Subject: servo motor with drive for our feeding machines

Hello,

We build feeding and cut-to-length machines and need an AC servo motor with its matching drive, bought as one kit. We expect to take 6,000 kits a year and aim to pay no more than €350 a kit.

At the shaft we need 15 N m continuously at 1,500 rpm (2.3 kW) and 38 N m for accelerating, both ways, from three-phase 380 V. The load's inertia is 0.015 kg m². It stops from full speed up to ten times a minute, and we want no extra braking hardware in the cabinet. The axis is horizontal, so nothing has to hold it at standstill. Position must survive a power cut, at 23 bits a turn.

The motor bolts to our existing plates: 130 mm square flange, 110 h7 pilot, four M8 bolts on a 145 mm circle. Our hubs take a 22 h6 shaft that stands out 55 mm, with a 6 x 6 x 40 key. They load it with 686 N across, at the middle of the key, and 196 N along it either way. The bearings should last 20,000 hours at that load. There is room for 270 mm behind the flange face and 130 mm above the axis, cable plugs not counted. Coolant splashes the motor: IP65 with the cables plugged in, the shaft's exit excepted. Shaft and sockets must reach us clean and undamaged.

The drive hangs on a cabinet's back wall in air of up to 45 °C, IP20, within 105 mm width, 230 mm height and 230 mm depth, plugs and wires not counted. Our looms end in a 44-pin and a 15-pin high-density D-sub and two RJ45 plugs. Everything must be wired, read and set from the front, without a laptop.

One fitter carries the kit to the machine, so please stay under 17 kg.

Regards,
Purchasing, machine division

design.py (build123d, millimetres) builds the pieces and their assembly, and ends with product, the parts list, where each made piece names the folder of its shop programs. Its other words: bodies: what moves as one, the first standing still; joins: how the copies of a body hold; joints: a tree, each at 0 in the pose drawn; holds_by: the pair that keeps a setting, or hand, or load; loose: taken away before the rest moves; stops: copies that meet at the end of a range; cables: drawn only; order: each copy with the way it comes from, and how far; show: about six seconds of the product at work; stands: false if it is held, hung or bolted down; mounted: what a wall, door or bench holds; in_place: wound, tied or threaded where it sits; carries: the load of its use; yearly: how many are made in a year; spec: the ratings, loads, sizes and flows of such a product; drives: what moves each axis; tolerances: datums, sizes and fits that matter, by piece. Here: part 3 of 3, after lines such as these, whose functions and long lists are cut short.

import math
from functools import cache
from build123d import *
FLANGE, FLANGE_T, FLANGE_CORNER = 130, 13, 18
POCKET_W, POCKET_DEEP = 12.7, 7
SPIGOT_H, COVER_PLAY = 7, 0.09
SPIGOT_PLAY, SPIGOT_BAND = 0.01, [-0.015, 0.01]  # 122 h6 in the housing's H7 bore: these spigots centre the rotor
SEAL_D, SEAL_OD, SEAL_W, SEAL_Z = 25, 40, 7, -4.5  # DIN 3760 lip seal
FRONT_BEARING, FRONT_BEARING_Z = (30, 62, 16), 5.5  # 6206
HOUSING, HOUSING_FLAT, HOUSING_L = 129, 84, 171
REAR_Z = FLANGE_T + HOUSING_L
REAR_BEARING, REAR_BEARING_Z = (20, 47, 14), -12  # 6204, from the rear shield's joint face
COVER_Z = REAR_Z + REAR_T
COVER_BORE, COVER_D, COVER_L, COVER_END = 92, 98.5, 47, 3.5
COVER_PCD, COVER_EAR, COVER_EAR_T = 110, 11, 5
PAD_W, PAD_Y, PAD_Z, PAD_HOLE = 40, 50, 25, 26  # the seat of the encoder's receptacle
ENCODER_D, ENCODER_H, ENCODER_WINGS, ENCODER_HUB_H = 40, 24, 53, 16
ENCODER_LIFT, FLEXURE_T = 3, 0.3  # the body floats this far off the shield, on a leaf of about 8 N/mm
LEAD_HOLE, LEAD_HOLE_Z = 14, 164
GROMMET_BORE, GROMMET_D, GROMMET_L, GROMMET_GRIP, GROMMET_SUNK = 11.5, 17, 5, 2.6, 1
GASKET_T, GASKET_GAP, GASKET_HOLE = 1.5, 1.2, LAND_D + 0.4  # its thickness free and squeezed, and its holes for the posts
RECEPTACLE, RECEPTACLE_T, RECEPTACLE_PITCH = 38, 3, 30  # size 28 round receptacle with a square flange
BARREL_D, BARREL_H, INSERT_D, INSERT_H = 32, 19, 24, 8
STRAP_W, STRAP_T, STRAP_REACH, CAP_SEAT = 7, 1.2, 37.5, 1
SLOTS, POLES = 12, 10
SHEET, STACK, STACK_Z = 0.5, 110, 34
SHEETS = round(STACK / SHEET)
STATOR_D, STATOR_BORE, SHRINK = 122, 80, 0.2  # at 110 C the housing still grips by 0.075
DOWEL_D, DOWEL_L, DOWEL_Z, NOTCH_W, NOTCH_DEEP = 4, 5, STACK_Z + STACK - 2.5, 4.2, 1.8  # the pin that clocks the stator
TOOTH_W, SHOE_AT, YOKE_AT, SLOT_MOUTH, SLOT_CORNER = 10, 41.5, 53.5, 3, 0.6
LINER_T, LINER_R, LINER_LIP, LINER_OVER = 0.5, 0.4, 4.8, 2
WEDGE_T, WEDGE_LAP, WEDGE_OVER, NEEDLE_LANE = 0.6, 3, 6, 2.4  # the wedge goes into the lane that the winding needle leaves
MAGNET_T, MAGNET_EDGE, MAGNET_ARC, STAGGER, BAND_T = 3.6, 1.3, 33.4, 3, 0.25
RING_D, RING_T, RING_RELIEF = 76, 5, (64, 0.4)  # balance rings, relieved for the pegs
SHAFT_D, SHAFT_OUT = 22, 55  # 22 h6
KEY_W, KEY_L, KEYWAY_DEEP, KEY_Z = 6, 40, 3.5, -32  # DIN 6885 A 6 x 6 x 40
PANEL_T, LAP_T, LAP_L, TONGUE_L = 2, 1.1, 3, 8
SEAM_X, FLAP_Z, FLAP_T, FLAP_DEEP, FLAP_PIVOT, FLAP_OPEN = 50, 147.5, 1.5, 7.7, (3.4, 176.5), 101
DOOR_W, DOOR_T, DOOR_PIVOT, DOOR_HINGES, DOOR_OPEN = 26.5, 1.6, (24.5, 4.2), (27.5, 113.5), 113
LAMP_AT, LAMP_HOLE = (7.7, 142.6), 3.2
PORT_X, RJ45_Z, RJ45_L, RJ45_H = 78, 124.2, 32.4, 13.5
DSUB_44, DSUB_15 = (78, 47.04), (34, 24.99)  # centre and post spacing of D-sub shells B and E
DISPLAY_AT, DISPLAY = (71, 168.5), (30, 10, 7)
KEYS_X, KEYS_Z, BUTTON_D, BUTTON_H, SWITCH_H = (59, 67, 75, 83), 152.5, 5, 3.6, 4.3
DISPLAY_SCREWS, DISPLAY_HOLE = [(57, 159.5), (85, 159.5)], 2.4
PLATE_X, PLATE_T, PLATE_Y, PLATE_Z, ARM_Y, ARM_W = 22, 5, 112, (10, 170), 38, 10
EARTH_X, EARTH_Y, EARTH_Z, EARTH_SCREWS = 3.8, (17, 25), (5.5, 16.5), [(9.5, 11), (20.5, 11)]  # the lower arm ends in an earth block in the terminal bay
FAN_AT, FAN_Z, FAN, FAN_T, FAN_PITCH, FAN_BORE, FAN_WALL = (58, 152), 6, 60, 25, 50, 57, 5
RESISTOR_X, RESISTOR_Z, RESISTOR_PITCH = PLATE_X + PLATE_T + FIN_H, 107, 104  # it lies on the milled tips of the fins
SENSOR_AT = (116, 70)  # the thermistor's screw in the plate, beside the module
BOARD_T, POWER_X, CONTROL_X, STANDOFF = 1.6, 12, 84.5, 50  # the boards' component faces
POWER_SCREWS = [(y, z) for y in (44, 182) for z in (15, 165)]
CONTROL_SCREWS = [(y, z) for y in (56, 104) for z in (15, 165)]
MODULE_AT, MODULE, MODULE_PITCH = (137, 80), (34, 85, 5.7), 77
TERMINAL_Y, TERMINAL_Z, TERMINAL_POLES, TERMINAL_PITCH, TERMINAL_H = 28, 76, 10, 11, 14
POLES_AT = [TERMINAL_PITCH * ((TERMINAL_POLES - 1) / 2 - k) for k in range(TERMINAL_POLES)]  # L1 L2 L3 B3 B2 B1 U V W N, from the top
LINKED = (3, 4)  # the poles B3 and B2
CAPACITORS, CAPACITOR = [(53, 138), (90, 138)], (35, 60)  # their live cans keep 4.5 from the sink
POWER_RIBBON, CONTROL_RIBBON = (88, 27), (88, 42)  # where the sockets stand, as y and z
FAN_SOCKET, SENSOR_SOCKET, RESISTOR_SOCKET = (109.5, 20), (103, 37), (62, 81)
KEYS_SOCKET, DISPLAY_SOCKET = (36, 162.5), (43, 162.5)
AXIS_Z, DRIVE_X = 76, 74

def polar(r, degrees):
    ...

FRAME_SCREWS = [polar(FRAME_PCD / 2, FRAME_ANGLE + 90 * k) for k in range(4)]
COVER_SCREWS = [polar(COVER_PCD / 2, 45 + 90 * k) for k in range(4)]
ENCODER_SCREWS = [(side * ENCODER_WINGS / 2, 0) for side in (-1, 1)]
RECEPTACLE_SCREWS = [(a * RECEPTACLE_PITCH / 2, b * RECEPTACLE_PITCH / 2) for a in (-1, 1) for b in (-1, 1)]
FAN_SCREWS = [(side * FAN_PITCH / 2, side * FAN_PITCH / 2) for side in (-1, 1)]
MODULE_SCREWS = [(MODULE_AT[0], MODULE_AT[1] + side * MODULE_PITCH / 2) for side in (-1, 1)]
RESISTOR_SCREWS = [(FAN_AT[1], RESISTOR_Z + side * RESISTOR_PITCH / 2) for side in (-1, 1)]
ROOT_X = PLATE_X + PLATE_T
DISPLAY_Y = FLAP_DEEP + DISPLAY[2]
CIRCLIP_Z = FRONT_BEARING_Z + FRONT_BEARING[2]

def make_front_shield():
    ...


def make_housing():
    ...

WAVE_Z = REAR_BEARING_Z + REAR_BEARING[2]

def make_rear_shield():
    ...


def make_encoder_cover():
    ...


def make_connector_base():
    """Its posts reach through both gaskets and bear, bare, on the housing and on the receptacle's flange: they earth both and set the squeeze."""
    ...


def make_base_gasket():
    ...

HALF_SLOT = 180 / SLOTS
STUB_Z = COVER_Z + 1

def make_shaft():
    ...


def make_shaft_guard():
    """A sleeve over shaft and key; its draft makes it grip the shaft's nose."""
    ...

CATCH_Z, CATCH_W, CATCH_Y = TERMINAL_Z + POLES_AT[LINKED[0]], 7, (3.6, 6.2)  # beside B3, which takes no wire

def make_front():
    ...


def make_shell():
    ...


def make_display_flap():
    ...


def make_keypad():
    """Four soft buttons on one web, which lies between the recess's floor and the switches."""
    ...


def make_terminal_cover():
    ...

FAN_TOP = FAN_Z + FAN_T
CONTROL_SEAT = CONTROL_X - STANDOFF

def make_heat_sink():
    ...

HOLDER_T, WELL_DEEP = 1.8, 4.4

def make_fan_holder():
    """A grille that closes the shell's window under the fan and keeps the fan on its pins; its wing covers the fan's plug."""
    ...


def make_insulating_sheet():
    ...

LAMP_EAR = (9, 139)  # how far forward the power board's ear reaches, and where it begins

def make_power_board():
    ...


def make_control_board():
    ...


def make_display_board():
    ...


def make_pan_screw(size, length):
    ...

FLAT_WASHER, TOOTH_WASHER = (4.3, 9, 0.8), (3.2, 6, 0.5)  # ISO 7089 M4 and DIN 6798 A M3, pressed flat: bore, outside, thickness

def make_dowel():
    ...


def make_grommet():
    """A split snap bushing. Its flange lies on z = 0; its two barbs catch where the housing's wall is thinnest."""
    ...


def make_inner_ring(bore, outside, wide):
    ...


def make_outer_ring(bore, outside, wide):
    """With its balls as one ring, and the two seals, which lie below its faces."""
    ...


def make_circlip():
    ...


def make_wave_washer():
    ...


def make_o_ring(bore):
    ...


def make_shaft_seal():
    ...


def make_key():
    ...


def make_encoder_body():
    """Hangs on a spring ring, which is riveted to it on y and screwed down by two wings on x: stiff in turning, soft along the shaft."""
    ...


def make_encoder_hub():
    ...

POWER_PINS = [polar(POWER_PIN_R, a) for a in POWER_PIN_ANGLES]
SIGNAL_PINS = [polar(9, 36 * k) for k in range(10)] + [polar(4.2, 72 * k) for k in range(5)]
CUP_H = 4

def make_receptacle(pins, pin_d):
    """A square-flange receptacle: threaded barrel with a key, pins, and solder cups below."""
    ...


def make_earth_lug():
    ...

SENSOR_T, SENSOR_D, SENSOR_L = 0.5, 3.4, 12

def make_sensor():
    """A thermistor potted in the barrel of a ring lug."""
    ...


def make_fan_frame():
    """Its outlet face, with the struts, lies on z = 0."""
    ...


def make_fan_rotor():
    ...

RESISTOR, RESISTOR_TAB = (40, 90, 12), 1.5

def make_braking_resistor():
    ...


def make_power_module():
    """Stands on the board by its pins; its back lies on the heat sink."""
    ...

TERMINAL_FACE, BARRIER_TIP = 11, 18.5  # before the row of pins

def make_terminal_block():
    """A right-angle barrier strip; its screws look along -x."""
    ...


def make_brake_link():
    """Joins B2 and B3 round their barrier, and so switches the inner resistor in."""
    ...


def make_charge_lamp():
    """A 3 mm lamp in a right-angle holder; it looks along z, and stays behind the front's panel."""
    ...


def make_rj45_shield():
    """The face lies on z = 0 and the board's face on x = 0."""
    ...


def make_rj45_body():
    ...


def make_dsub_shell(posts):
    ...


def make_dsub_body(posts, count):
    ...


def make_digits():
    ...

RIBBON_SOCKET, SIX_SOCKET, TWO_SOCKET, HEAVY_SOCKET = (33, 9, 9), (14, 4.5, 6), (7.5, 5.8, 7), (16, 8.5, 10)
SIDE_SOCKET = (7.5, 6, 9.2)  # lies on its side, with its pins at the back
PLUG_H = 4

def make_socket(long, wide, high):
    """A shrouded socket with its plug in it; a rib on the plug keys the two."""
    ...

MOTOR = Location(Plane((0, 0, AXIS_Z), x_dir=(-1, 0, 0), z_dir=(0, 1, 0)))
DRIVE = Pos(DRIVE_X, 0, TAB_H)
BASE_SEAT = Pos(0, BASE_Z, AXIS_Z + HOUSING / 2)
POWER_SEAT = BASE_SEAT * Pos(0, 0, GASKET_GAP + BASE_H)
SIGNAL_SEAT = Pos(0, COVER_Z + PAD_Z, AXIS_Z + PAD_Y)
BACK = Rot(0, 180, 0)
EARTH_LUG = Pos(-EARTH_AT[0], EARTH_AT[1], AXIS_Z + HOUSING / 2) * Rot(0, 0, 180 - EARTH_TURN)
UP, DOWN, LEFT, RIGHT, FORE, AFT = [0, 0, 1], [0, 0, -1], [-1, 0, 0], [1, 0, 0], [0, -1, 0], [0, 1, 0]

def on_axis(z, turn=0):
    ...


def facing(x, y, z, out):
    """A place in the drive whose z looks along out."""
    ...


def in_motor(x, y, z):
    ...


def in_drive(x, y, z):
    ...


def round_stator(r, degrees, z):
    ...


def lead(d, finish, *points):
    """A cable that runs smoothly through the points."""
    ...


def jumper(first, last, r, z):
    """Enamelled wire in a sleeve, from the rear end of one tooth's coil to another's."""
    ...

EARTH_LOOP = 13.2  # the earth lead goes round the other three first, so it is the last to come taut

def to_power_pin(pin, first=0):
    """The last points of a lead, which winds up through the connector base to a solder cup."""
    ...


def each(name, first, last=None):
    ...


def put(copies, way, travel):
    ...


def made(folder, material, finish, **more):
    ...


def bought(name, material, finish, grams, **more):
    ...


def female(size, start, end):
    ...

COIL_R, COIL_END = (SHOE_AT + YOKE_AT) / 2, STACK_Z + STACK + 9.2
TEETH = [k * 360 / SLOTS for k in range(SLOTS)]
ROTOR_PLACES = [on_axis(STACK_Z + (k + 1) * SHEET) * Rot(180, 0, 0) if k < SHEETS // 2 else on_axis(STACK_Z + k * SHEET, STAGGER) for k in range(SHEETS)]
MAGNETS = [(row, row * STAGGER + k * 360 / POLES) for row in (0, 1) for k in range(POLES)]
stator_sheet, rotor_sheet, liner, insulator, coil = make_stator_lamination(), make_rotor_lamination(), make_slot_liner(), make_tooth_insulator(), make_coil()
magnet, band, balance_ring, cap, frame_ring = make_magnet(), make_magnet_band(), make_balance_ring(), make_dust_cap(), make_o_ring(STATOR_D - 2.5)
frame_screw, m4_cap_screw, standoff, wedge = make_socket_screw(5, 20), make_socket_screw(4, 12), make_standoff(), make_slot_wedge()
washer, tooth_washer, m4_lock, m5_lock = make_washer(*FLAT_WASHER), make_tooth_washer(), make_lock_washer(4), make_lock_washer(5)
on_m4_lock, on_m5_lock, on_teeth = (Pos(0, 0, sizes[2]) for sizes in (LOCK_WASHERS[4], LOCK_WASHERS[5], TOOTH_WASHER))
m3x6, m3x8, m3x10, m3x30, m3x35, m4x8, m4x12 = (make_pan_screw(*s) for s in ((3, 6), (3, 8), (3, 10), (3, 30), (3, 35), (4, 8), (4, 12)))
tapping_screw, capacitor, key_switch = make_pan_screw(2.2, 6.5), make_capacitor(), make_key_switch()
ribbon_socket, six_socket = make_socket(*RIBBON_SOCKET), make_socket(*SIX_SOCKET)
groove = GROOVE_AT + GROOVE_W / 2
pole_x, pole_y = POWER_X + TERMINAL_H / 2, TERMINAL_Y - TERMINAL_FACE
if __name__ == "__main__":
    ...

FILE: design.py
    frame_seats = [MOTOR * Pos(x, y, POCKET_DEEP) * BACK for x, y in FRAME_SCREWS] + [MOTOR * Pos(x, y, COVER_Z) for x, y in FRAME_SCREWS]
    cover_seats = [MOTOR * Pos(x, y, COVER_Z + COVER_EAR_T) for x, y in COVER_SCREWS]
    hub_seat, lug_seat = on_axis(COVER_Z + ENCODER_HUB_H), EARTH_LUG * Pos(0, 0, 0.8)
    flange_seats = [seat * Pos(x, y, CAP_SEAT + RECEPTACLE_T) for seat in (POWER_SEAT, SIGNAL_SEAT) for x, y in RECEPTACLE_SCREWS]
    block_seats = [facing(x, EARTH_Y[0], z, FORE) for x, z in EARTH_SCREWS]
    earth_seats = [seat * Pos(0, 0, FLAT_WASHER[2]) for seat in block_seats]
    assembly = Compound(children=[
        on_axis(FLANGE_T) * make_housing(),  # Housing-1
        on_axis(0) * make_front_shield(),  # Front shield-1
        on_axis(REAR_Z) * make_rear_shield(),  # Rear shield-1
        on_axis(COVER_Z) * make_encoder_cover(),  # Encoder cover-1
        *[on_axis(z) * frame_ring for z in (FLANGE_T + groove, REAR_Z - groove)],  # Shield O-ring
        on_axis(COVER_Z + groove) * make_o_ring(COVER_BORE - 2.5),  # Cover O-ring-1
        *[seat * m5_lock for seat in frame_seats],  # Frame lock washer
        *[seat * on_m5_lock * frame_screw for seat in frame_seats],  # Frame screw
        *[seat * m4_lock for seat in [*cover_seats, hub_seat, lug_seat, *earth_seats]],  # Lock washer
        *[seat * on_m4_lock * m4_cap_screw for seat in cover_seats],  # Cover screw
        Pos(0, DOWEL_Z, AXIS_Z + HOUSING / 2 - DOWEL_L - 0.1) * make_dowel(),  # Stator pin-1
        Pos(0, LEAD_HOLE_Z, AXIS_Z + HOUSING / 2 - GROMMET_SUNK) * make_grommet(),  # Grommet-1
        *[on_axis(STACK_Z + k * SHEET) * stator_sheet for k in range(SHEETS)],  # Stator lamination
        *[on_axis(STACK_Z - LINER_OVER, a + HALF_SLOT) * liner for a in TEETH],  # Slot liner
        *[on_axis(STACK_Z, a) * Rot(180, 0, 0) * insulator for a in TEETH],  # Tooth insulator
        *[on_axis(STACK_Z + STACK, a) * insulator for a in TEETH],  # Tooth insulator
        *[on_axis(STACK_Z + STACK / 2, a) * coil for a in TEETH],  # Coil
        *[on_axis(STACK_Z - WEDGE_OVER, a + HALF_SLOT) * wedge for a in TEETH],  # Slot wedge
        on_axis(0) * make_shaft(),  # Shaft-1
        *[place * balance_ring for place in (on_axis(STACK_Z - RING_T), on_axis(STACK_Z + STACK + RING_T) * BACK)],  # Balance ring
        *[place * rotor_sheet for place in ROTOR_PLACES],  # Rotor lamination
        *[on_axis(STACK_Z + row * STACK / 2 + 0.05, a) * magnet for row, a in MAGNETS],  # Magnet
        *[on_axis(STACK_Z + row * STACK / 2 + 0.05, row * STAGGER) * band for row in (0, 1)],  # Magnet band
        Pos(0, KEY_Z, AXIS_Z + SHAFT_D / 2 - KEYWAY_DEEP) * Rot(0, 0, 90) * make_key(),  # Key-1
        on_axis(0) * make_shaft_guard(),  # Shaft guard-1
        on_axis(SEAL_Z) * make_shaft_seal(),  # Shaft seal-1
        on_axis(FRONT_BEARING_Z) * make_outer_ring(*FRONT_BEARING),  # Front bearing outer ring-1
        on_axis(FRONT_BEARING_Z) * make_inner_ring(*FRONT_BEARING),  # Front bearing inner ring-1
        on_axis(CIRCLIP_Z) * make_circlip(),  # Circlip-1
        on_axis(REAR_Z + REAR_BEARING_Z) * make_outer_ring(*REAR_BEARING),  # Rear bearing outer ring-1
        on_axis(REAR_Z + REAR_BEARING_Z) * make_inner_ring(*REAR_BEARING),  # Rear bearing inner ring-1
        on_axis(REAR_Z + WAVE_Z) * make_wave_washer(),  # Wave washer-1
        on_axis(COVER_Z) * make_encoder_body(),  # Encoder body-1
        on_axis(STUB_Z) * make_encoder_hub(),  # Encoder hub-1
        hub_seat * on_m4_lock * m4_cap_screw,  # Encoder screw-1
        *[MOTOR * Pos(x, y, COVER_Z + FLEXURE_T) * m3x6 for x, y in ENCODER_SCREWS],  # Wing screw
        EARTH_LUG * make_earth_lug(),  # Earth lug-1
        lug_seat * on_m4_lock * make_pan_screw(4, 6),  # Motor earth screw-1
        BASE_SEAT * Pos(0, 0, (GASKET_GAP - GASKET_T) / 2) * make_base_gasket(),  # Base gasket-1
        BASE_SEAT * Pos(0, 0, GASKET_GAP) * make_connector_base(),  # Connector base-1
        *[seat * cap for seat in (POWER_SEAT, SIGNAL_SEAT)],  # Dust cap
        POWER_SEAT * Pos(0, 0, CAP_SEAT) * make_receptacle(POWER_PINS, 3),  # Power receptacle-1
        SIGNAL_SEAT * Pos(0, 0, CAP_SEAT) * make_receptacle(SIGNAL_PINS, 1.2),  # Encoder receptacle-1
        *[seat * tooth_washer for seat in flange_seats],  # Tooth washer
        *[seat * on_teeth * m3x35 for seat in flange_seats[:4]],  # Base screw
        *[seat * on_teeth * m3x10 for seat in flange_seats[4:]],  # Receptacle screw
        DRIVE * make_heat_sink(),  # Heat sink-1
        DRIVE * make_shell(),  # Shell-1
        DRIVE * make_front(),  # Front-1
        DRIVE * make_display_flap(),  # Display flap-1
        DRIVE * make_terminal_cover(),  # Terminal cover-1
        facing(PLATE_X - 0.5, 0, 0, RIGHT) * make_insulating_sheet(),  # Insulating sheet-1
        facing(POWER_X - BOARD_T, 0, 0, RIGHT) * make_power_board(),  # Power board-1
        facing(POWER_X, *MODULE_AT, RIGHT) * make_power_module(),  # Power module-1
        facing(POWER_X, TERMINAL_Y, TERMINAL_Z, RIGHT) * make_terminal_block(),  # Terminal block-1
        *[facing(POWER_X, y, z, RIGHT) * capacitor for y, z in CAPACITORS],  # Link capacitor
        facing(LAMP_AT[0], LAMP_EAR[0], LAMP_AT[1], FORE) * make_charge_lamp(),  # Charge lamp-1
        facing(POWER_X, *POWER_RIBBON, RIGHT) * ribbon_socket,  # Ribbon socket-1
        facing(POWER_X + SIDE_SOCKET[1] / 2, *FAN_SOCKET, DOWN) * Rot(0, 0, 90) * make_socket(*SIDE_SOCKET),  # Fan socket-1
        facing(POWER_X, *SENSOR_SOCKET, RIGHT) * make_socket(*TWO_SOCKET),  # Sensor socket-1
        facing(ROOT_X, *SENSOR_AT, RIGHT) * Rot(0, 0, -90) * make_sensor(),  # Sink thermistor-1
        facing(ROOT_X + SENSOR_T, *SENSOR_AT, RIGHT) * make_pan_screw(3, 5),  # Thermistor screw-1
        facing(POWER_X, *RESISTOR_SOCKET, RIGHT) * Rot(0, 0, 90) * make_socket(*HEAVY_SOCKET),  # Resistor socket-1
        *[facing(PLATE_X - MODULE[2], y, z, LEFT) * m4x12 for y, z in MODULE_SCREWS],  # Module screw
        *[facing(POWER_X - BOARD_T, y, z, LEFT) * m3x8 for y, z in POWER_SCREWS],  # Power board screw
        *[facing(pole_x, pole_y - 0.8 * (k in LINKED), TERMINAL_Z + at, FORE) * m4x8 for k, at in enumerate(POLES_AT)],  # Terminal screw
        facing(pole_x, pole_y, TERMINAL_Z + sum(POLES_AT[k] for k in LINKED) / 2, FORE) * make_brake_link(),  # Brake link-1
        facing(RESISTOR_X, FAN_AT[1], RESISTOR_Z, RIGHT) * make_braking_resistor(),  # Braking resistor-1
        *[facing(RESISTOR_X + RESISTOR_TAB, y, z, RIGHT) * m4x8 for y, z in RESISTOR_SCREWS],  # Resistor screw
        *[facing(CONTROL_SEAT, y, z, RIGHT) * standoff for y, z in CONTROL_SCREWS],  # Standoff
        facing(CONTROL_X + BOARD_T, 0, 0, LEFT) * Rot(0, 0, 90) * make_control_board(),  # Control board-1
        *[facing(CONTROL_X + BOARD_T, y, z, RIGHT) * m3x6 for y, z in CONTROL_SCREWS],  # Control board screw
        facing(CONTROL_X, 0.2, RJ45_Z, FORE) * make_rj45_shield(),  # RJ45 shield-1
        facing(CONTROL_X, 0.2, RJ45_Z, FORE) * make_rj45_body(),  # RJ45 body-1
        facing(PORT_X, PANEL_T, DSUB_44[0], FORE) * make_dsub_shell(DSUB_44[1]),  # Control port shell-1
        facing(PORT_X, PANEL_T, DSUB_44[0], FORE) * make_dsub_body(DSUB_44[1], 44),  # Control port body-1
        facing(PORT_X, PANEL_T, DSUB_15[0], FORE) * make_dsub_shell(DSUB_15[1]),  # Encoder port shell-1
        facing(PORT_X, PANEL_T, DSUB_15[0], FORE) * make_dsub_body(DSUB_15[1], 15),  # Encoder port body-1
        facing(CONTROL_X, *CONTROL_RIBBON, LEFT) * Rot(0, 0, 180) * ribbon_socket,  # Ribbon socket-2
        facing(CONTROL_X, *KEYS_SOCKET, LEFT) * Rot(0, 0, 270) * six_socket,  # Display socket-1
        facing(0, DISPLAY_Y + BOARD_T, 0, FORE) * make_display_board(),  # Display board-1
        facing(DISPLAY_AT[0], DISPLAY_Y, DISPLAY_AT[1], FORE) * make_digits(),  # Digits-1
        *[facing(x, DISPLAY_Y, KEYS_Z, FORE) * key_switch for x in KEYS_X],  # Key switch
        facing(0, DISPLAY_Y - SWITCH_H, KEYS_Z, FORE) * make_keypad(),  # Keypad-1
        facing(DISPLAY_SOCKET[0], DISPLAY_Y + BOARD_T, DISPLAY_SOCKET[1], AFT) * Rot(0, 0, 90) * six_socket,  # Display socket-2
        *[facing(x, DISPLAY_Y + BOARD_T, z, AFT) * tapping_screw for x, z in DISPLAY_SCREWS],  # Display screw

        DRIVE * Pos(*FAN_AT, FAN_TOP) * BACK * make_fan_frame(),  # Fan frame-1
        DRIVE * Pos(*FAN_AT, FAN_TOP) * BACK * make_fan_rotor(),  # Fan rotor-1
        DRIVE * Pos(*FAN_AT) * make_fan_holder(),  # Fan holder-1
        *[facing(FAN_AT[0] + x, FAN_AT[1] + y, WELL_DEEP, DOWN) * m3x30 for x, y in FAN_SCREWS],  # Fan screw
        *[seat * washer for seat in block_seats],  # Earth washer
        *[seat * on_m4_lock * m4x8 for seat in earth_seats],  # Drive earth screw
    ])

CASE_BLACK, MOTOR_BLACK = "#232427 plastic", "#141414 paint"
FRONT_BEARING_NAME, REAR_BEARING_NAME = "deep-groove ball bearing 6206-2RS, 30 x 62 x 16", "deep-groove ball bearing 6204-2RS, 20 x 47 x 14"
ENCODER_NAME, FAN_NAME = "absolute encoder, 23 bit, 5 V 0.1 A, blind hollow shaft 9 mm", "brushless fan motor 60 x 60 x 25, 24 V 2 W, 4500 rpm"
RJ45_NAME, DSUB_44_NAME, DSUB_15_NAME = "shielded RJ45 jack, two ports, right angle", "D-sub HD44 socket, right angle, with jack posts", "D-sub HD15 socket, right angle, with jack posts"
STATOR_SHEETS, ROTOR_SHEETS = each("Stator lamination", SHEETS), each("Rotor lamination", SHEETS)
POWER_PARTS = ["Power module-1", "Terminal block-1", *each("Link capacitor", 2), "Ribbon socket-1", "Fan socket-1", "Sensor socket-1", "Resistor socket-1"]
PORTS = [["RJ45 body-1", "RJ45 shield-1"], ["Control port body-1", "Control port shell-1"], ["Encoder port body-1", "Encoder port shell-1"]]
DISPLAY_PARTS = ["Digits-1", *each("Key switch", len(KEYS_X))]
RIBBON_FROM, RIBBON_TO = POWER_X + RIBBON_SOCKET[2] + PLUG_H, CONTROL_X - RIBBON_SOCKET[2] - PLUG_H
DISPLAY_LOOP = 167.5  # the display's lead keeps 6 over the live cans
DISPLAY_WAY = [(DISPLAY_SOCKET[0], DISPLAY_Y + BOARD_T + SIX_SOCKET[2] + PLUG_H, DISPLAY_SOCKET[1]), (43, 33, 164.5), (44, 44, DISPLAY_LOOP), (49, 49, DISPLAY_LOOP), (54, 44, DISPLAY_LOOP),
               (55, 32, DISPLAY_LOOP), (60, 27, DISPLAY_LOOP), (65, 30.5, 165.5), (69.5, 35, 163.5), (CONTROL_X - SIX_SOCKET[2] - PLUG_H, *KEYS_SOCKET)]
FAN_PLUG = (POWER_X + SIDE_SOCKET[1] / 2, FAN_SOCKET[0], FAN_SOCKET[1] - SIDE_SOCKET[2] - PLUG_H)
FAN_WAY = [(FAN_AT[0], FAN_AT[1] - FAN / 2, FAN_TOP - 1), (FAN_AT[0] - 2, 116, FAN_TOP - 2), (49, 113, 22), (38, 113, 9), (28, 111, 4), (19.5, FAN_SOCKET[0], 3.4), FAN_PLUG]
SENSOR_WAY = [(ROOT_X + SENSOR_D / 2, SENSOR_AT[0], SENSOR_AT[1] - SENSOR_L), (30, SENSOR_AT[0] - 1, 47), (33, 111, 39), (33, 106, 37), (29, *SENSOR_SOCKET), (POWER_X + TWO_SOCKET[2] + PLUG_H, *SENSOR_SOCKET)]

product = {
    "name": "AC servo motor, 130 mm, 15 N m, with its drive",
    "yearly": 6000,
    "pieces": {
        "Housing": made("housing", "aluminium 6063-T6", MOTOR_BLACK),
        "Front shield": made("front_shield", "aluminium A380", "aluminium", inside=MOTOR_BLACK),  # black but for its turned faces
        "Rear shield": made("rear_shield", "aluminium A380", MOTOR_BLACK),
        "Encoder cover": made("encoder_cover", "aluminium A380", MOTOR_BLACK),
        "Connector base": made("connector_base", "aluminium A380", MOTOR_BLACK),
        "Base gasket": made("base_gasket", "rubber NBR", "black rubber"),
        "Dust cap": made("dust_cap", "rubber NBR", "#1e1f22 rubber"),
        "Stator lamination": made("stator_lamination", "electrical steel M400-50A", "steel"),
        "Slot liner": made("slot_liner", "PET", "#e8e0c8 plastic", flexible=True),  # for class F it is faced with aramid paper
        "Slot wedge": made("slot_wedge", "PA6-GF30 V0", "#e6dcc0 plastic"),
        "Tooth insulator": made("tooth_insulator", "PA6-GF30 V0", "#e6dcc0 plastic"),
        "Shaft": made("shaft", "steel C45", "bright steel"),
        "Rotor lamination": made("rotor_lamination", "electrical steel M400-50A", "steel"),
        "Balance ring": made("balance_ring", "free-cutting steel 11SMnPb30", "steel"),
        "Shaft guard": made("shaft_guard", "TPE", "#e6c619 plastic"),
        "Heat sink": made("heat_sink", "aluminium A380", "aluminium"),
        "Shell": made("shell", "PC-ABS V0", CASE_BLACK),
        "Front": made("front", "PC-ABS V0", CASE_BLACK),
        "Terminal cover": made("terminal_cover", "PC-ABS V0", CASE_BLACK, flexible=True),
        "Display flap": made("display_flap", "PC V0", "#1b1e33 plastic", flexible=True),
        "Keypad": made("keypad", "silicone", "grey rubber"),
        "Fan holder": made("fan_holder", "PC-ABS V0", CASE_BLACK),
        "Insulating sheet": made("insulating_sheet", "PC V0", "black plastic"),
        "Power board": made("power_board", "FR4", "green"),
        "Control board": made("control_board", "FR4", "green"),
        "Display board": made("display_board", "FR4", "green"),
        "Coil": bought("enamelled copper wire 1.06 mm, grade 2, class F, 40 turns", "copper", "copper", 85),
        "Magnet": bought("NdFeB N38SH arc magnet, R35.5 x 3.6 x 55, nickel-plated", "neodymium", "nickel", 25),
        "Magnet band": bought("glass-fibre banding tape with epoxy, 0.25 mm", "glass fibre", "#d9cf9a plastic", 6),
        "Key": bought("parallel key DIN6885 A 6 x 6 x 40, steel C45", "steel C45", "bright steel", 10.9),
        "Shaft seal": bought("rotary shaft seal 25 x 40 x 7, type AS, nbr", "rubber", "black rubber", 11.8),
        "Front bearing outer ring": bought(FRONT_BEARING_NAME, "bearing steel 100Cr6", "steel", 140),
        "Front bearing inner ring": bought(FRONT_BEARING_NAME, "bearing steel 100Cr6", "steel", 60),
        "Rear bearing outer ring": bought(REAR_BEARING_NAME, "bearing steel 100Cr6", "steel", 76),
        "Rear bearing inner ring": bought(REAR_BEARING_NAME, "bearing steel 100Cr6", "steel", 30),
        "Circlip": bought("bore circlip DIN 472 62 x 2, groove 65 x 2.15", "spring steel", "blackened spring steel", 12, flexible=True),
        "Wave washer": bought("wave spring washer for bearing 6204, 46.6 x 39.2 x 0.6, 90 N", "spring steel", "bright steel", 2.3, flexible=True),
        "Shield O-ring": {"bought": "ORING 119.5x1.5"},
        "Cover O-ring": {"bought": "ORING 89.5x1.5"},
        "Encoder body": bought(ENCODER_NAME, "aluminium", "dark grey plastic", 55),
        "Encoder hub": bought(ENCODER_NAME, "stainless steel", "steel", 12),
        "Power receptacle": bought("round flange receptacle size 28, 4 pins, 500 V 25 A", "aluminium", "#1c1c1e paint", 42),
        "Encoder receptacle": bought("round flange receptacle size 28, 15 pins, 250 V 5 A", "aluminium", "#1c1c1e paint", 40),
        "Earth lug": bought("crimp ring terminal M4, bare, 1.5-2.5 mm2", "copper", "tin", 0.9),
        "Frame screw": {"bought": "ISO4762 M5x20", "finish": "zinc steel"},
        "Cover screw": {"bought": "ISO4762 M4x12", "finish": "zinc steel"},
        "Encoder screw": {"bought": "ISO4762 M4x12"},
        # Wing, module, thermistor, resistor and fan screws are set with thread locker, base and receptacle screws with thread sealant
        "Wing screw": {"bought": "ISO7045 M3x6"},
        "Motor earth screw": {"bought": "ISO7045 M4x6"},
        "Base screw": {"bought": "ISO7045 M3x35", "finish": "zinc steel"},
        "Receptacle screw": {"bought": "ISO7045 M3x10", "finish": "zinc steel"},
        "Module screw": {"bought": "ISO7045 M4x12"},
        "Thermistor screw": {"bought": "ISO7045 M3x5"},
        "Power board screw": {"bought": "ISO7045 M3x8"},
        "Control board screw": {"bought": "ISO7045 M3x6"},
        "Terminal screw": {"bought": "ISO7045 M4x8", "finish": "nickel"},
        "Resistor screw": {"bought": "ISO7045 M4x8"},
        "Fan screw": {"bought": "ISO7045 M3x30"},
        "Display screw": {"bought": "TAPPING 2.2x6.5"},
        "Drive earth screw": {"bought": "ISO7045 M4x8"},
        "Earth washer": {"bought": "ISO7089 M4"},
        "Tooth washer": bought("serrated lock washer DIN 6798 A for M3", "spring steel", "zinc steel", 0.1),
        "Frame lock washer": bought("split washer DIN 127 B for M5", "spring steel", "zinc steel", 0.4),
        "Lock washer": bought("split washer DIN 127 B for M4", "spring steel", "zinc steel", 0.2),
        "Stator pin": bought("slotted spring pin ISO 8752 4 x 5", "spring steel", "blackened spring steel", 0.3),
        "Grommet": bought("split snap bushing for a 14 mm hole, bore 11.5, to 125 C", "nylon", "black plastic", 0.4, flexible=True),
        "Standoff": bought("male-female hexagon standoff M3 x 50 + 6, 5.5 across flats, brass", "brass", "brass", 11,
                           threads=[{**female(3, [0, 0, -0.75], [0, 0, -6]), "male": True}, female(3, [0, 0, STANDOFF], [0, 0, STANDOFF - 6])]),
        "Power module": bought("IGBT power module with rectifier, brake chopper and gate drivers, 1200 V 35 A", "epoxy", "black plastic", 40),
        "Link capacitor": bought("snap-in electrolytic capacitor 820 uF 400 V, 35 x 60, 105 C, 6.5 A ripple at 60 C", "aluminium", "#1d2a52 plastic", 82),
        "Terminal block": bought("barrier terminal block, 10 poles, 11 mm, right angle, 600 V 30 A", "PA66 V0", "black plastic", 62,
                                 threads=[female(4, [-TERMINAL_FACE, at, TERMINAL_H / 2], [10 - TERMINAL_FACE, at, TERMINAL_H / 2]) for at in POLES_AT]),
        "Brake link": bought("shorting link for barrier terminals, 2 poles, 11 mm", "brass", "nickel", 1.6),
        "Charge lamp": bought("LED 3 mm red, in a right-angle holder", "epoxy", "#3a0c0c plastic", 0.4),
        "Braking resistor": bought("aluminium-clad braking resistor 100 ohm, 80 W on a heat sink, with thermal fuse 185 C for 800 V DC", "aluminium", "aluminium", 110),
        "Sink thermistor": bought("NTC thermistor 10k in an M3 ring lug, insulated, with leads", "copper", "tin", 0.5),
        "Fan frame": bought(FAN_NAME, "pbt, glass-filled", "black plastic", 37.7),
        "Fan rotor": bought(FAN_NAME, "pbt, glass-filled, on a steel ring magnet", "dark grey plastic", 26),
        "RJ45 shield": bought(RJ45_NAME, "brass", "nickel", 3),
        "RJ45 body": bought(RJ45_NAME, "pbt", "black plastic", 5),
        "Control port shell": bought(DSUB_44_NAME, "steel", "nickel", 7),
        "Control port body": bought(DSUB_44_NAME, "pbt", "black plastic", 11),
        "Encoder port shell": bought(DSUB_15_NAME, "steel", "nickel", 4),
        "Encoder port body": bought(DSUB_15_NAME, "pbt", "black plastic", 5),
        "Digits": bought("LED display, five digits, 0.25 inch, red", "epoxy", "#401010 plastic", 2.5),
        "Key switch": bought("tact switch 6 x 6 x 4.3, surface mount", "nylon", "grey plastic", 0.3),
        "Ribbon socket": bought("box header 2 x 10, 2.54 mm, with its keyed ribbon plug", "pbt", "grey plastic", 5),
        "Display socket": bought("JST PH socket, 6 poles, with its keyed plug", "nylon", "white plastic", 0.8),
        "Fan socket": bought("JST XH side-entry socket, 2 poles, with its keyed plug", "nylon", "white plastic", 0.6),
        "Sensor socket": bought("JST XH socket, 2 poles, with its keyed plug", "nylon", "white plastic", 0.5),
        "Resistor socket": bought("board socket, 2 poles, 7.92 mm, 10 A, with its keyed plug", "nylon", "white plastic", 2),
    },
    "bodies": {
        "frame": ["Housing-1"],
        "rotor": ["Shaft-1", *each("Balance ring", 2), *ROTOR_SHEETS, *each("Magnet", len(MAGNETS)), *each("Magnet band", 2), "Key-1",
                  "Front bearing inner ring-1", "Rear bearing inner ring-1", "Encoder hub-1", "Lock washer-5", "Encoder screw-1"],
        "guard": ["Shaft guard-1"],
        "flap": ["Display flap-1"],
        "cover": ["Terminal cover-1"],
        "fan": ["Fan rotor-1"],
    },
    "joins": [
        # The pegs hold the stator stack and the rotor's two half stacks together. The housing is shrunk on at 200 C.
        *[[a, b, "press"] for stack in (STATOR_SHEETS, ROTOR_SHEETS[:SHEETS // 2], ROTOR_SHEETS[SHEETS // 2:]) for a, b in zip(stack, stack[1:])],
        *[[sheet, "Housing-1", "press"] for sheet in STATOR_SHEETS],
        *[[sheet, "Shaft-1", "press"] for sheet in ROTOR_SHEETS + each("Balance ring", 2)],
        *[[f"Coil-{k}", f"Tooth insulator-{k + end}", "tie"] for k in range(1, SLOTS + 1) for end in (0, SLOTS)],
        *[[f"Slot liner-{k}", f"Coil-{k}", "glue"] for k in range(1, SLOTS + 1)],  # the dipping varnish bonds the whole winding
        *[[f"Slot wedge-{k}", f"Slot liner-{k}", "glue"] for k in range(1, SLOTS + 1)],
        # Each magnet is glued along its whole length, and each band to all magnets of its row
        *[[f"Magnet-{k + 1}", ROTOR_SHEETS[SHEETS // 4 + row * SHEETS // 2], "glue"] for k, (row, _) in enumerate(MAGNETS)],
        *[[f"Magnet band-{row + 1}", f"Magnet-{row * POLES + 1}", "glue"] for row in (0, 1)],
        *[[copy, "Shaft-1", "press"] for copy in ("Key-1", "Front bearing inner ring-1", "Rear bearing inner ring-1")],
        ["Shaft seal-1", "Front shield-1", "press"], ["Stator pin-1", "Housing-1", "press"], ["Grommet-1", "Housing-1", "snap"],
        ["Shell-1", "Heat sink-1", "snap"], ["Front-1", "Shell-1", "snap"], ["Insulating sheet-1", "Heat sink-1", "glue"],
        # The capacitors are also bedded in silicone. Module and resistor lie in thermal paste; the module is soldered after its screws are tight
        *[[copy, "Power board-1", "solder"] for copy in POWER_PARTS + ["Charge lamp-1"]],
        *[[copy, "Control board-1", "solder"] for copy in [port[0] for port in PORTS] + ["Ribbon socket-2", "Display socket-1"]],
        *[[copy, "Display board-1", "solder"] for copy in DISPLAY_PARTS + ["Display socket-2"]],
    ],
    "joints": [
        {"name": "shaft", "type": "hinge", "on": "frame", "moves": "rotor", "at": in_motor(0, 0, FRONT_BEARING_Z + FRONT_BEARING[2] / 2), "axis": FORE},
        {"name": "guard", "type": "slide", "on": "rotor", "moves": "guard", "at": in_motor(0, 0, KEY_Z), "axis": FORE, "range": [0, 70], "loose": True},
        {"name": "flap", "type": "hinge", "on": "frame", "moves": "flap", "at": in_drive(DISPLAY_AT[0], *FLAP_PIVOT), "axis": LEFT, "range": [0, FLAP_OPEN],
         "holds_by": ["Display flap-1", "Front-1"]},  # it clicks in at both ends
        {"name": "cover", "type": "hinge", "on": "frame", "moves": "cover", "at": in_drive(*DOOR_PIVOT, CATCH_Z), "axis": UP, "range": [0, DOOR_OPEN],
         "holds_by": ["Terminal cover-1", "Front-1"]},  # only when shut: the catch's ramp is drawn 0.25 into the web, which springs
        {"name": "fan", "type": "hinge", "on": "frame", "moves": "fan", "at": in_drive(*FAN_AT, FAN_TOP), "axis": DOWN},
    ],
    "stops": [
        *[{"joint": "flap", "at": at, "between": ["Display flap-1", "Front-1"]} for at in (0, FLAP_OPEN)],
        *[{"joint": "cover", "at": at, "between": ["Terminal cover-1", "Front-1"]} for at in (0, DOOR_OPEN)],
    ],
    "drives": [
        {"joint": "shaft", "by": ["Coil-1", "Magnet-1"], "rated": 15, "peak": 38, "speed": 9000},
        {"joint": "fan", "by": ["Fan frame-1", "Fan rotor-1"], "rated": 0.002, "peak": 0.004, "speed": 27000},
    ],
    # Rails:
    #   3 x 380 V, 6 A, from the user's breaker and contactor, on L1 L2 L3; mains and motor earth on the two screws under the terminals.
    #   The ports' shells and the logic's ground are earthed through the control board's standoffs; the motor's housing by pin 1 of its receptacle,
    #   its connector base by the posts, and both receptacles by their screws and tooth washers.
    #   540 V link, 4.8 A (12 A peak), from the module's rectifier through a 20 A fuse, precharge resistor and relay, across two capacitors in series.
    #   Their ripple at rated load, 5.6 A at 300 Hz and 3.7 A at the switching rate, heats like 5.5 A at 120 Hz.
    #   24 V 0.4 A from a flyback with a 1500 V switch and a 315 mA fuse, for 400 to 900 V on the link: fan, 5 V regulator and the gates' converter.
    #   15 V 0.1 A, on the link's minus, behind reinforced insulation: gate drivers, relay and, once it has started, the flyback's controller.
    #   5 V 0.6 A through the ribbon: control board, display, encoder. 3.3 V from it: controller.
    # Loads:
    #   Motor, 6 A (15 A peak): the module's inverter, U V W, the user's 4 x 1.5 mm2 cable, power receptacle, three phase leads.
    #   Encoder: RS-485 receiver on the control board, CN1, the user's cable, encoder receptacle, encoder lead.
    #   Braking resistor: the module's chopper, through the link B2-B3 and its two leads. Fan: 24 V, its two leads. There is no holding brake.
    #   Sink thermistor: its two leads, the ribbon, and an analogue input of the controller, which stops the drive at 85 C.
    #   Stop: the user's button opens the contactor, and takes the enable input off CN2.
    "cables": [
        lead(2, "red plastic", round_stator(COIL_R, 30, COIL_END), round_stator(46, 38, 162.5), round_stator(43, 56, 167), round_stator(46, 78, 168), in_motor(1.8, 53, 166.6), *to_power_pin(1)),
        lead(2, "yellow plastic", in_motor(4.5, SHOE_AT + 3, COIL_END - 1), in_motor(4, 46, 157), in_motor(2.8, 52, 161.8), *to_power_pin(2)),
        lead(2, "blue plastic", round_stator(COIL_R - 3, 120, COIL_END - 1), in_motor(-17, 41, 159), in_motor(-7, 46, 162), in_motor(-2, 53, 162), *to_power_pin(3)),
        lead(2, "green plastic", *[list((EARTH_LUG * Pos(*at)).position) for at in ((15, 0, 2), (19, 1, 2.2))],
             *[list((BASE_SEAT * Pos(*polar(EARTH_LOOP, a), high)).position) for a, high in ((-40, 2.4), (0, 2.2), (45, 1.8), (85, 2), (130, 4))], *to_power_pin(0, 4)),
        *[jumper(k, k + 1, COIL_R, COIL_END + 2.5) for k in range(0, SLOTS, 2)],  # neighbouring coils of a phase
        jumper(0, -6, 43.5, 158), jumper(2, -3, 50.5, 158), jumper(5, 10, 54, 160.5),  # each phase's opposite pair
        jumper(7, 8, 47, 161), jumper(8, 11, 47, 161),  # the star point
        # The encoder's lead makes one turn round it, and the display's a loop, so that cover and front can be drawn off and unplugged.
        lead(3, "black plastic", in_motor(0, ENCODER_D / 2 + 3, COVER_Z + 10.5), in_motor(7, 31.5, COVER_Z + 11), in_motor(14.5, 33, COVER_Z + 11.5),
             *[round_stator(36, 50 - 35 * k, COVER_Z + 12 + 2.4 * k) for k in range(7)],
             in_motor(-31, 10, COVER_Z + 28.5), in_motor(-14, 20, COVER_Z + 29.5), in_motor(-2.5, 30, COVER_Z + 29), in_motor(0, PAD_Y + CAP_SEAT - INSERT_H - CUP_H, COVER_Z + PAD_Z + 4)),
        lead(1, "grey plastic", in_drive(RIBBON_FROM, *POWER_RIBBON), in_drive(36, POWER_RIBBON[0], 28), in_drive(48, POWER_RIBBON[0], 50), in_drive(62, *CONTROL_RIBBON), in_drive(RIBBON_TO, *CONTROL_RIBBON)),
        *[lead(1, "grey plastic", *[in_drive(x, y, z + pole) for x, y, z in DISPLAY_WAY]) for pole in range(-5, 6, 2)],
        *[lead(1.2, colour, *[in_drive(x + side * (k < 2), y + side * (k > 0), z) for k, (x, y, z) in enumerate(FAN_WAY)]) for side, colour in ((-1.2, "red plastic"), (1.2, "black plastic"))],
        *[lead(1, "black plastic", *[in_drive(x + side * (k < 4), y - side * (k > 2), z) for k, (x, y, z) in enumerate(SENSOR_WAY)]) for side in (-0.7, 0.7)],
        *[lead(2.4, "white plastic", in_drive(RESISTOR_X + 6, FAN_AT[1] - RESISTOR[0] / 2, 80 + side), in_drive(RESISTOR_X + 4, 118, 80 + side), in_drive(62, 100, 80 + side),
               in_drive(48, 72, RESISTOR_SOCKET[1] + side), in_drive(POWER_X + HEAVY_SOCKET[2] + PLUG_H, RESISTOR_SOCKET[0], RESISTOR_SOCKET[1] + side)) for side in (-4, 4)],
    ],
    "order": [
        {"put": ["Housing-1"]},
        {"group": "stator", "steps": [
            {"put": STATOR_SHEETS[:1]},
            *[put(sheet, AFT, 3) for sheet in STATOR_SHEETS[1:]],
            put(each("Slot liner", SLOTS), AFT, STACK + 6),
            put(each("Tooth insulator", SLOTS), FORE, 6),
            put(each("Tooth insulator", SLOTS + 1, 2 * SLOTS), AFT, 6),
            {"put": each("Coil", SLOTS), "in_place": "wound"},
            put(each("Slot wedge", SLOTS), FORE, STACK + 24)]},
        put("@stator", AFT, HOUSING_L),
        put(["Stator pin-1", "Grommet-1"], UP, 10),
        {"group": "rotor", "steps": [
            {"put": ["Shaft-1"]},
            *[put(copy, AFT, 185) for copy in ["Balance ring-1", *ROTOR_SHEETS, "Balance ring-2"]],
            *[put(f"Magnet-{k + 1}", [-polar(1, a)[0], 0, polar(1, a)[1]], 15) for k, (_, a) in enumerate(MAGNETS)],
            *[{"put": [copy], "in_place": "wound"} for copy in each("Magnet band", 2)],
            put(["Rear bearing outer ring-1", "Rear bearing inner ring-1"], AFT, 40)]},
        {"group": "front end", "steps": [
            {"put": ["Front shield-1"]},
            put(["Front bearing outer ring-1", "Front bearing inner ring-1"], AFT, 30),
            put("Circlip-1", AFT, 12),
            put("Shield O-ring-1", AFT, 15),
            put("@rotor", AFT, 90),
            put("Shaft seal-1", FORE, 62),
            put("Key-1", UP, 10)]},
        put("@front end", FORE, 200),
        put(each("Frame lock washer", 4), FORE, 10),
        put(each("Frame screw", 4), FORE, 30),
        {"group": "rear end", "steps": [
            {"put": ["Rear shield-1"]},
            put("Wave washer-1", FORE, 22),
            put("Shield O-ring-2", FORE, 15),
            put("Cover O-ring-1", AFT, 8)]},
        put("@rear end", AFT, 42),
        put(each("Frame lock washer", 5, 8), AFT, 12),
        put(each("Frame screw", 5, 8), AFT, 36),
        put(["Encoder body-1", "Encoder hub-1"], AFT, 16),
        put("Lock washer-5", AFT, 12),
        put("Encoder screw-1", AFT, 24),
        put(each("Wing screw", 2), AFT, 32),
        # Each cap's gasket is slipped on behind its flange; the cap hangs open until the screws are in, and is drawn shut
        {"group": "encoder port", "steps": [{"put": ["Encoder receptacle-1"]}, {"put": ["Dust cap-2"], "in_place": "opened"}]},
        {"group": "encoder cover", "steps": [{"put": ["Encoder cover-1"]}, put("@encoder port", UP, 16), put(each("Tooth washer", 5, 8), UP, 24), put(each("Receptacle screw", 4), UP, 34)]},
        put("@encoder cover", AFT, 28),  # its lead is plugged into the encoder just before
        put(each("Lock washer", 4), AFT, 46),
        put(each("Cover screw", 4), AFT, 56),
        put("Earth lug-1", UP, 16),
        put("Lock washer-6", UP, 16),
        put("Motor earth screw-1", UP, 22),
        put("Base gasket-1", UP, 8),
        put("Connector base-1", UP, 8),
        {"group": "power port", "steps": [{"put": ["Power receptacle-1"]}, {"put": ["Dust cap-1"], "in_place": "opened"}]},
        put("@power port", UP, 30),
        put(each("Tooth washer", 4), UP, 60),
        put(each("Base screw", 4), UP, 80),
        put("Shaft guard-1", FORE, 56),
        {"group": "power board", "steps": [{"put": ["Power board-1"]}, put(POWER_PARTS, RIGHT, 5), put("Charge lamp-1", LEFT, 5)]},
        {"group": "control board", "steps": [{"put": ["Control board-1"]}, *[put(port, LEFT, 5) for port in PORTS], put(["Ribbon socket-2", "Display socket-1"], LEFT, 5)]},
        {"group": "display", "steps": [{"put": ["Display board-1"]}, put(DISPLAY_PARTS, FORE, 5), put("Display socket-2", AFT, 5)]},
        {"group": "front", "steps": [{"put": ["Front-1"]}, put("Keypad-1", AFT, 24), put("@display", AFT, 30), put(each("Display screw", 2), AFT, 22)]},
        {"group": "drive", "steps": [
            {"put": ["Heat sink-1"]},
            put("Insulating sheet-1", LEFT, 24),
            put("@power board", LEFT, 80),
            put(each("Power board screw", 4) + each("Module screw", 2), LEFT, 32),
            put(["Braking resistor-1", "Sink thermistor-1"], RIGHT, 66),
            put([*each("Resistor screw", 2), "Thermistor screw-1"], RIGHT, 72),
            put(each("Standoff", 4), RIGHT, 66),
            put("@control board", RIGHT, 25),
            put(each("Control board screw", 4), RIGHT, 14),
            put(each("Earth washer", 2), FORE, 12),
            put(each("Lock washer", 7, 8), FORE, 12),
            put(each("Drive earth screw", 2), FORE, 16),
            put("Shell-1", FORE, 205),
            put(["Fan frame-1", "Fan rotor-1"], DOWN, 48),  # then its plug goes up through the hatch
            put("Fan holder-1", DOWN, 24),
            put(each("Fan screw", 2), DOWN, 54),
            put("@front", FORE, 36),
            put("Brake link-1", FORE, 24),
            put(each("Terminal screw", TERMINAL_POLES), FORE, 32),
            put(["Display flap-1", "Terminal cover-1"], FORE, 14)]},
        put("@drive", RIGHT, 20),
    ],
    "show": [
        {"move": {"guard": 70, "flap": FLAP_OPEN, "cover": 100}, "seconds": 1.2},
        {"light": True, "seconds": 0.3},
        {"move": {"shaft": 1080, "fan": 2160}, "seconds": 2.5, "steady": True},
        {"move": {"shaft": 900, "fan": 2880}, "seconds": 0.8},
        {"move": {"shaft": 1080, "fan": 3600, "flap": 0, "cover": 0}, "seconds": 1.2},
    ],
    "tolerances": {name: {"features": [{"at": [(STATOR_D - SPIGOT_PLAY) / 2, 0, root + way * land], "size": SPIGOT_BAND} for land in (1, SPIGOT_H - 1)]}
                   for name, root, way in (("Front shield", FLANGE_T, 1), ("Rear shield", 0, -1))},
    "carries": [{"on": ["Shaft-1"], "newtons": 686}],
    "stands": False,
    "mounted": ["Front shield-1", "Heat sink-1"],
    "spec": {
        "grams": 14700,
        "volts": 380, "watts": 2300, "ip": 20,  # the drive's; the motor is IP65 with its plugs on, except at the shaft
        "mates": [["Front shield-1", "PCD 145"]],
        "loads": [{"joint": "shaft", "newton_metres": 38}, {"on": "Shaft-1", "newtons": 686, "way": DOWN, "at": in_motor(0, 0, KEY_Z)},
                  {"on": "Shaft-1", "newtons": 196, "way": AFT, "at": in_motor(0, 0, -SHAFT_OUT)}],
    },
}
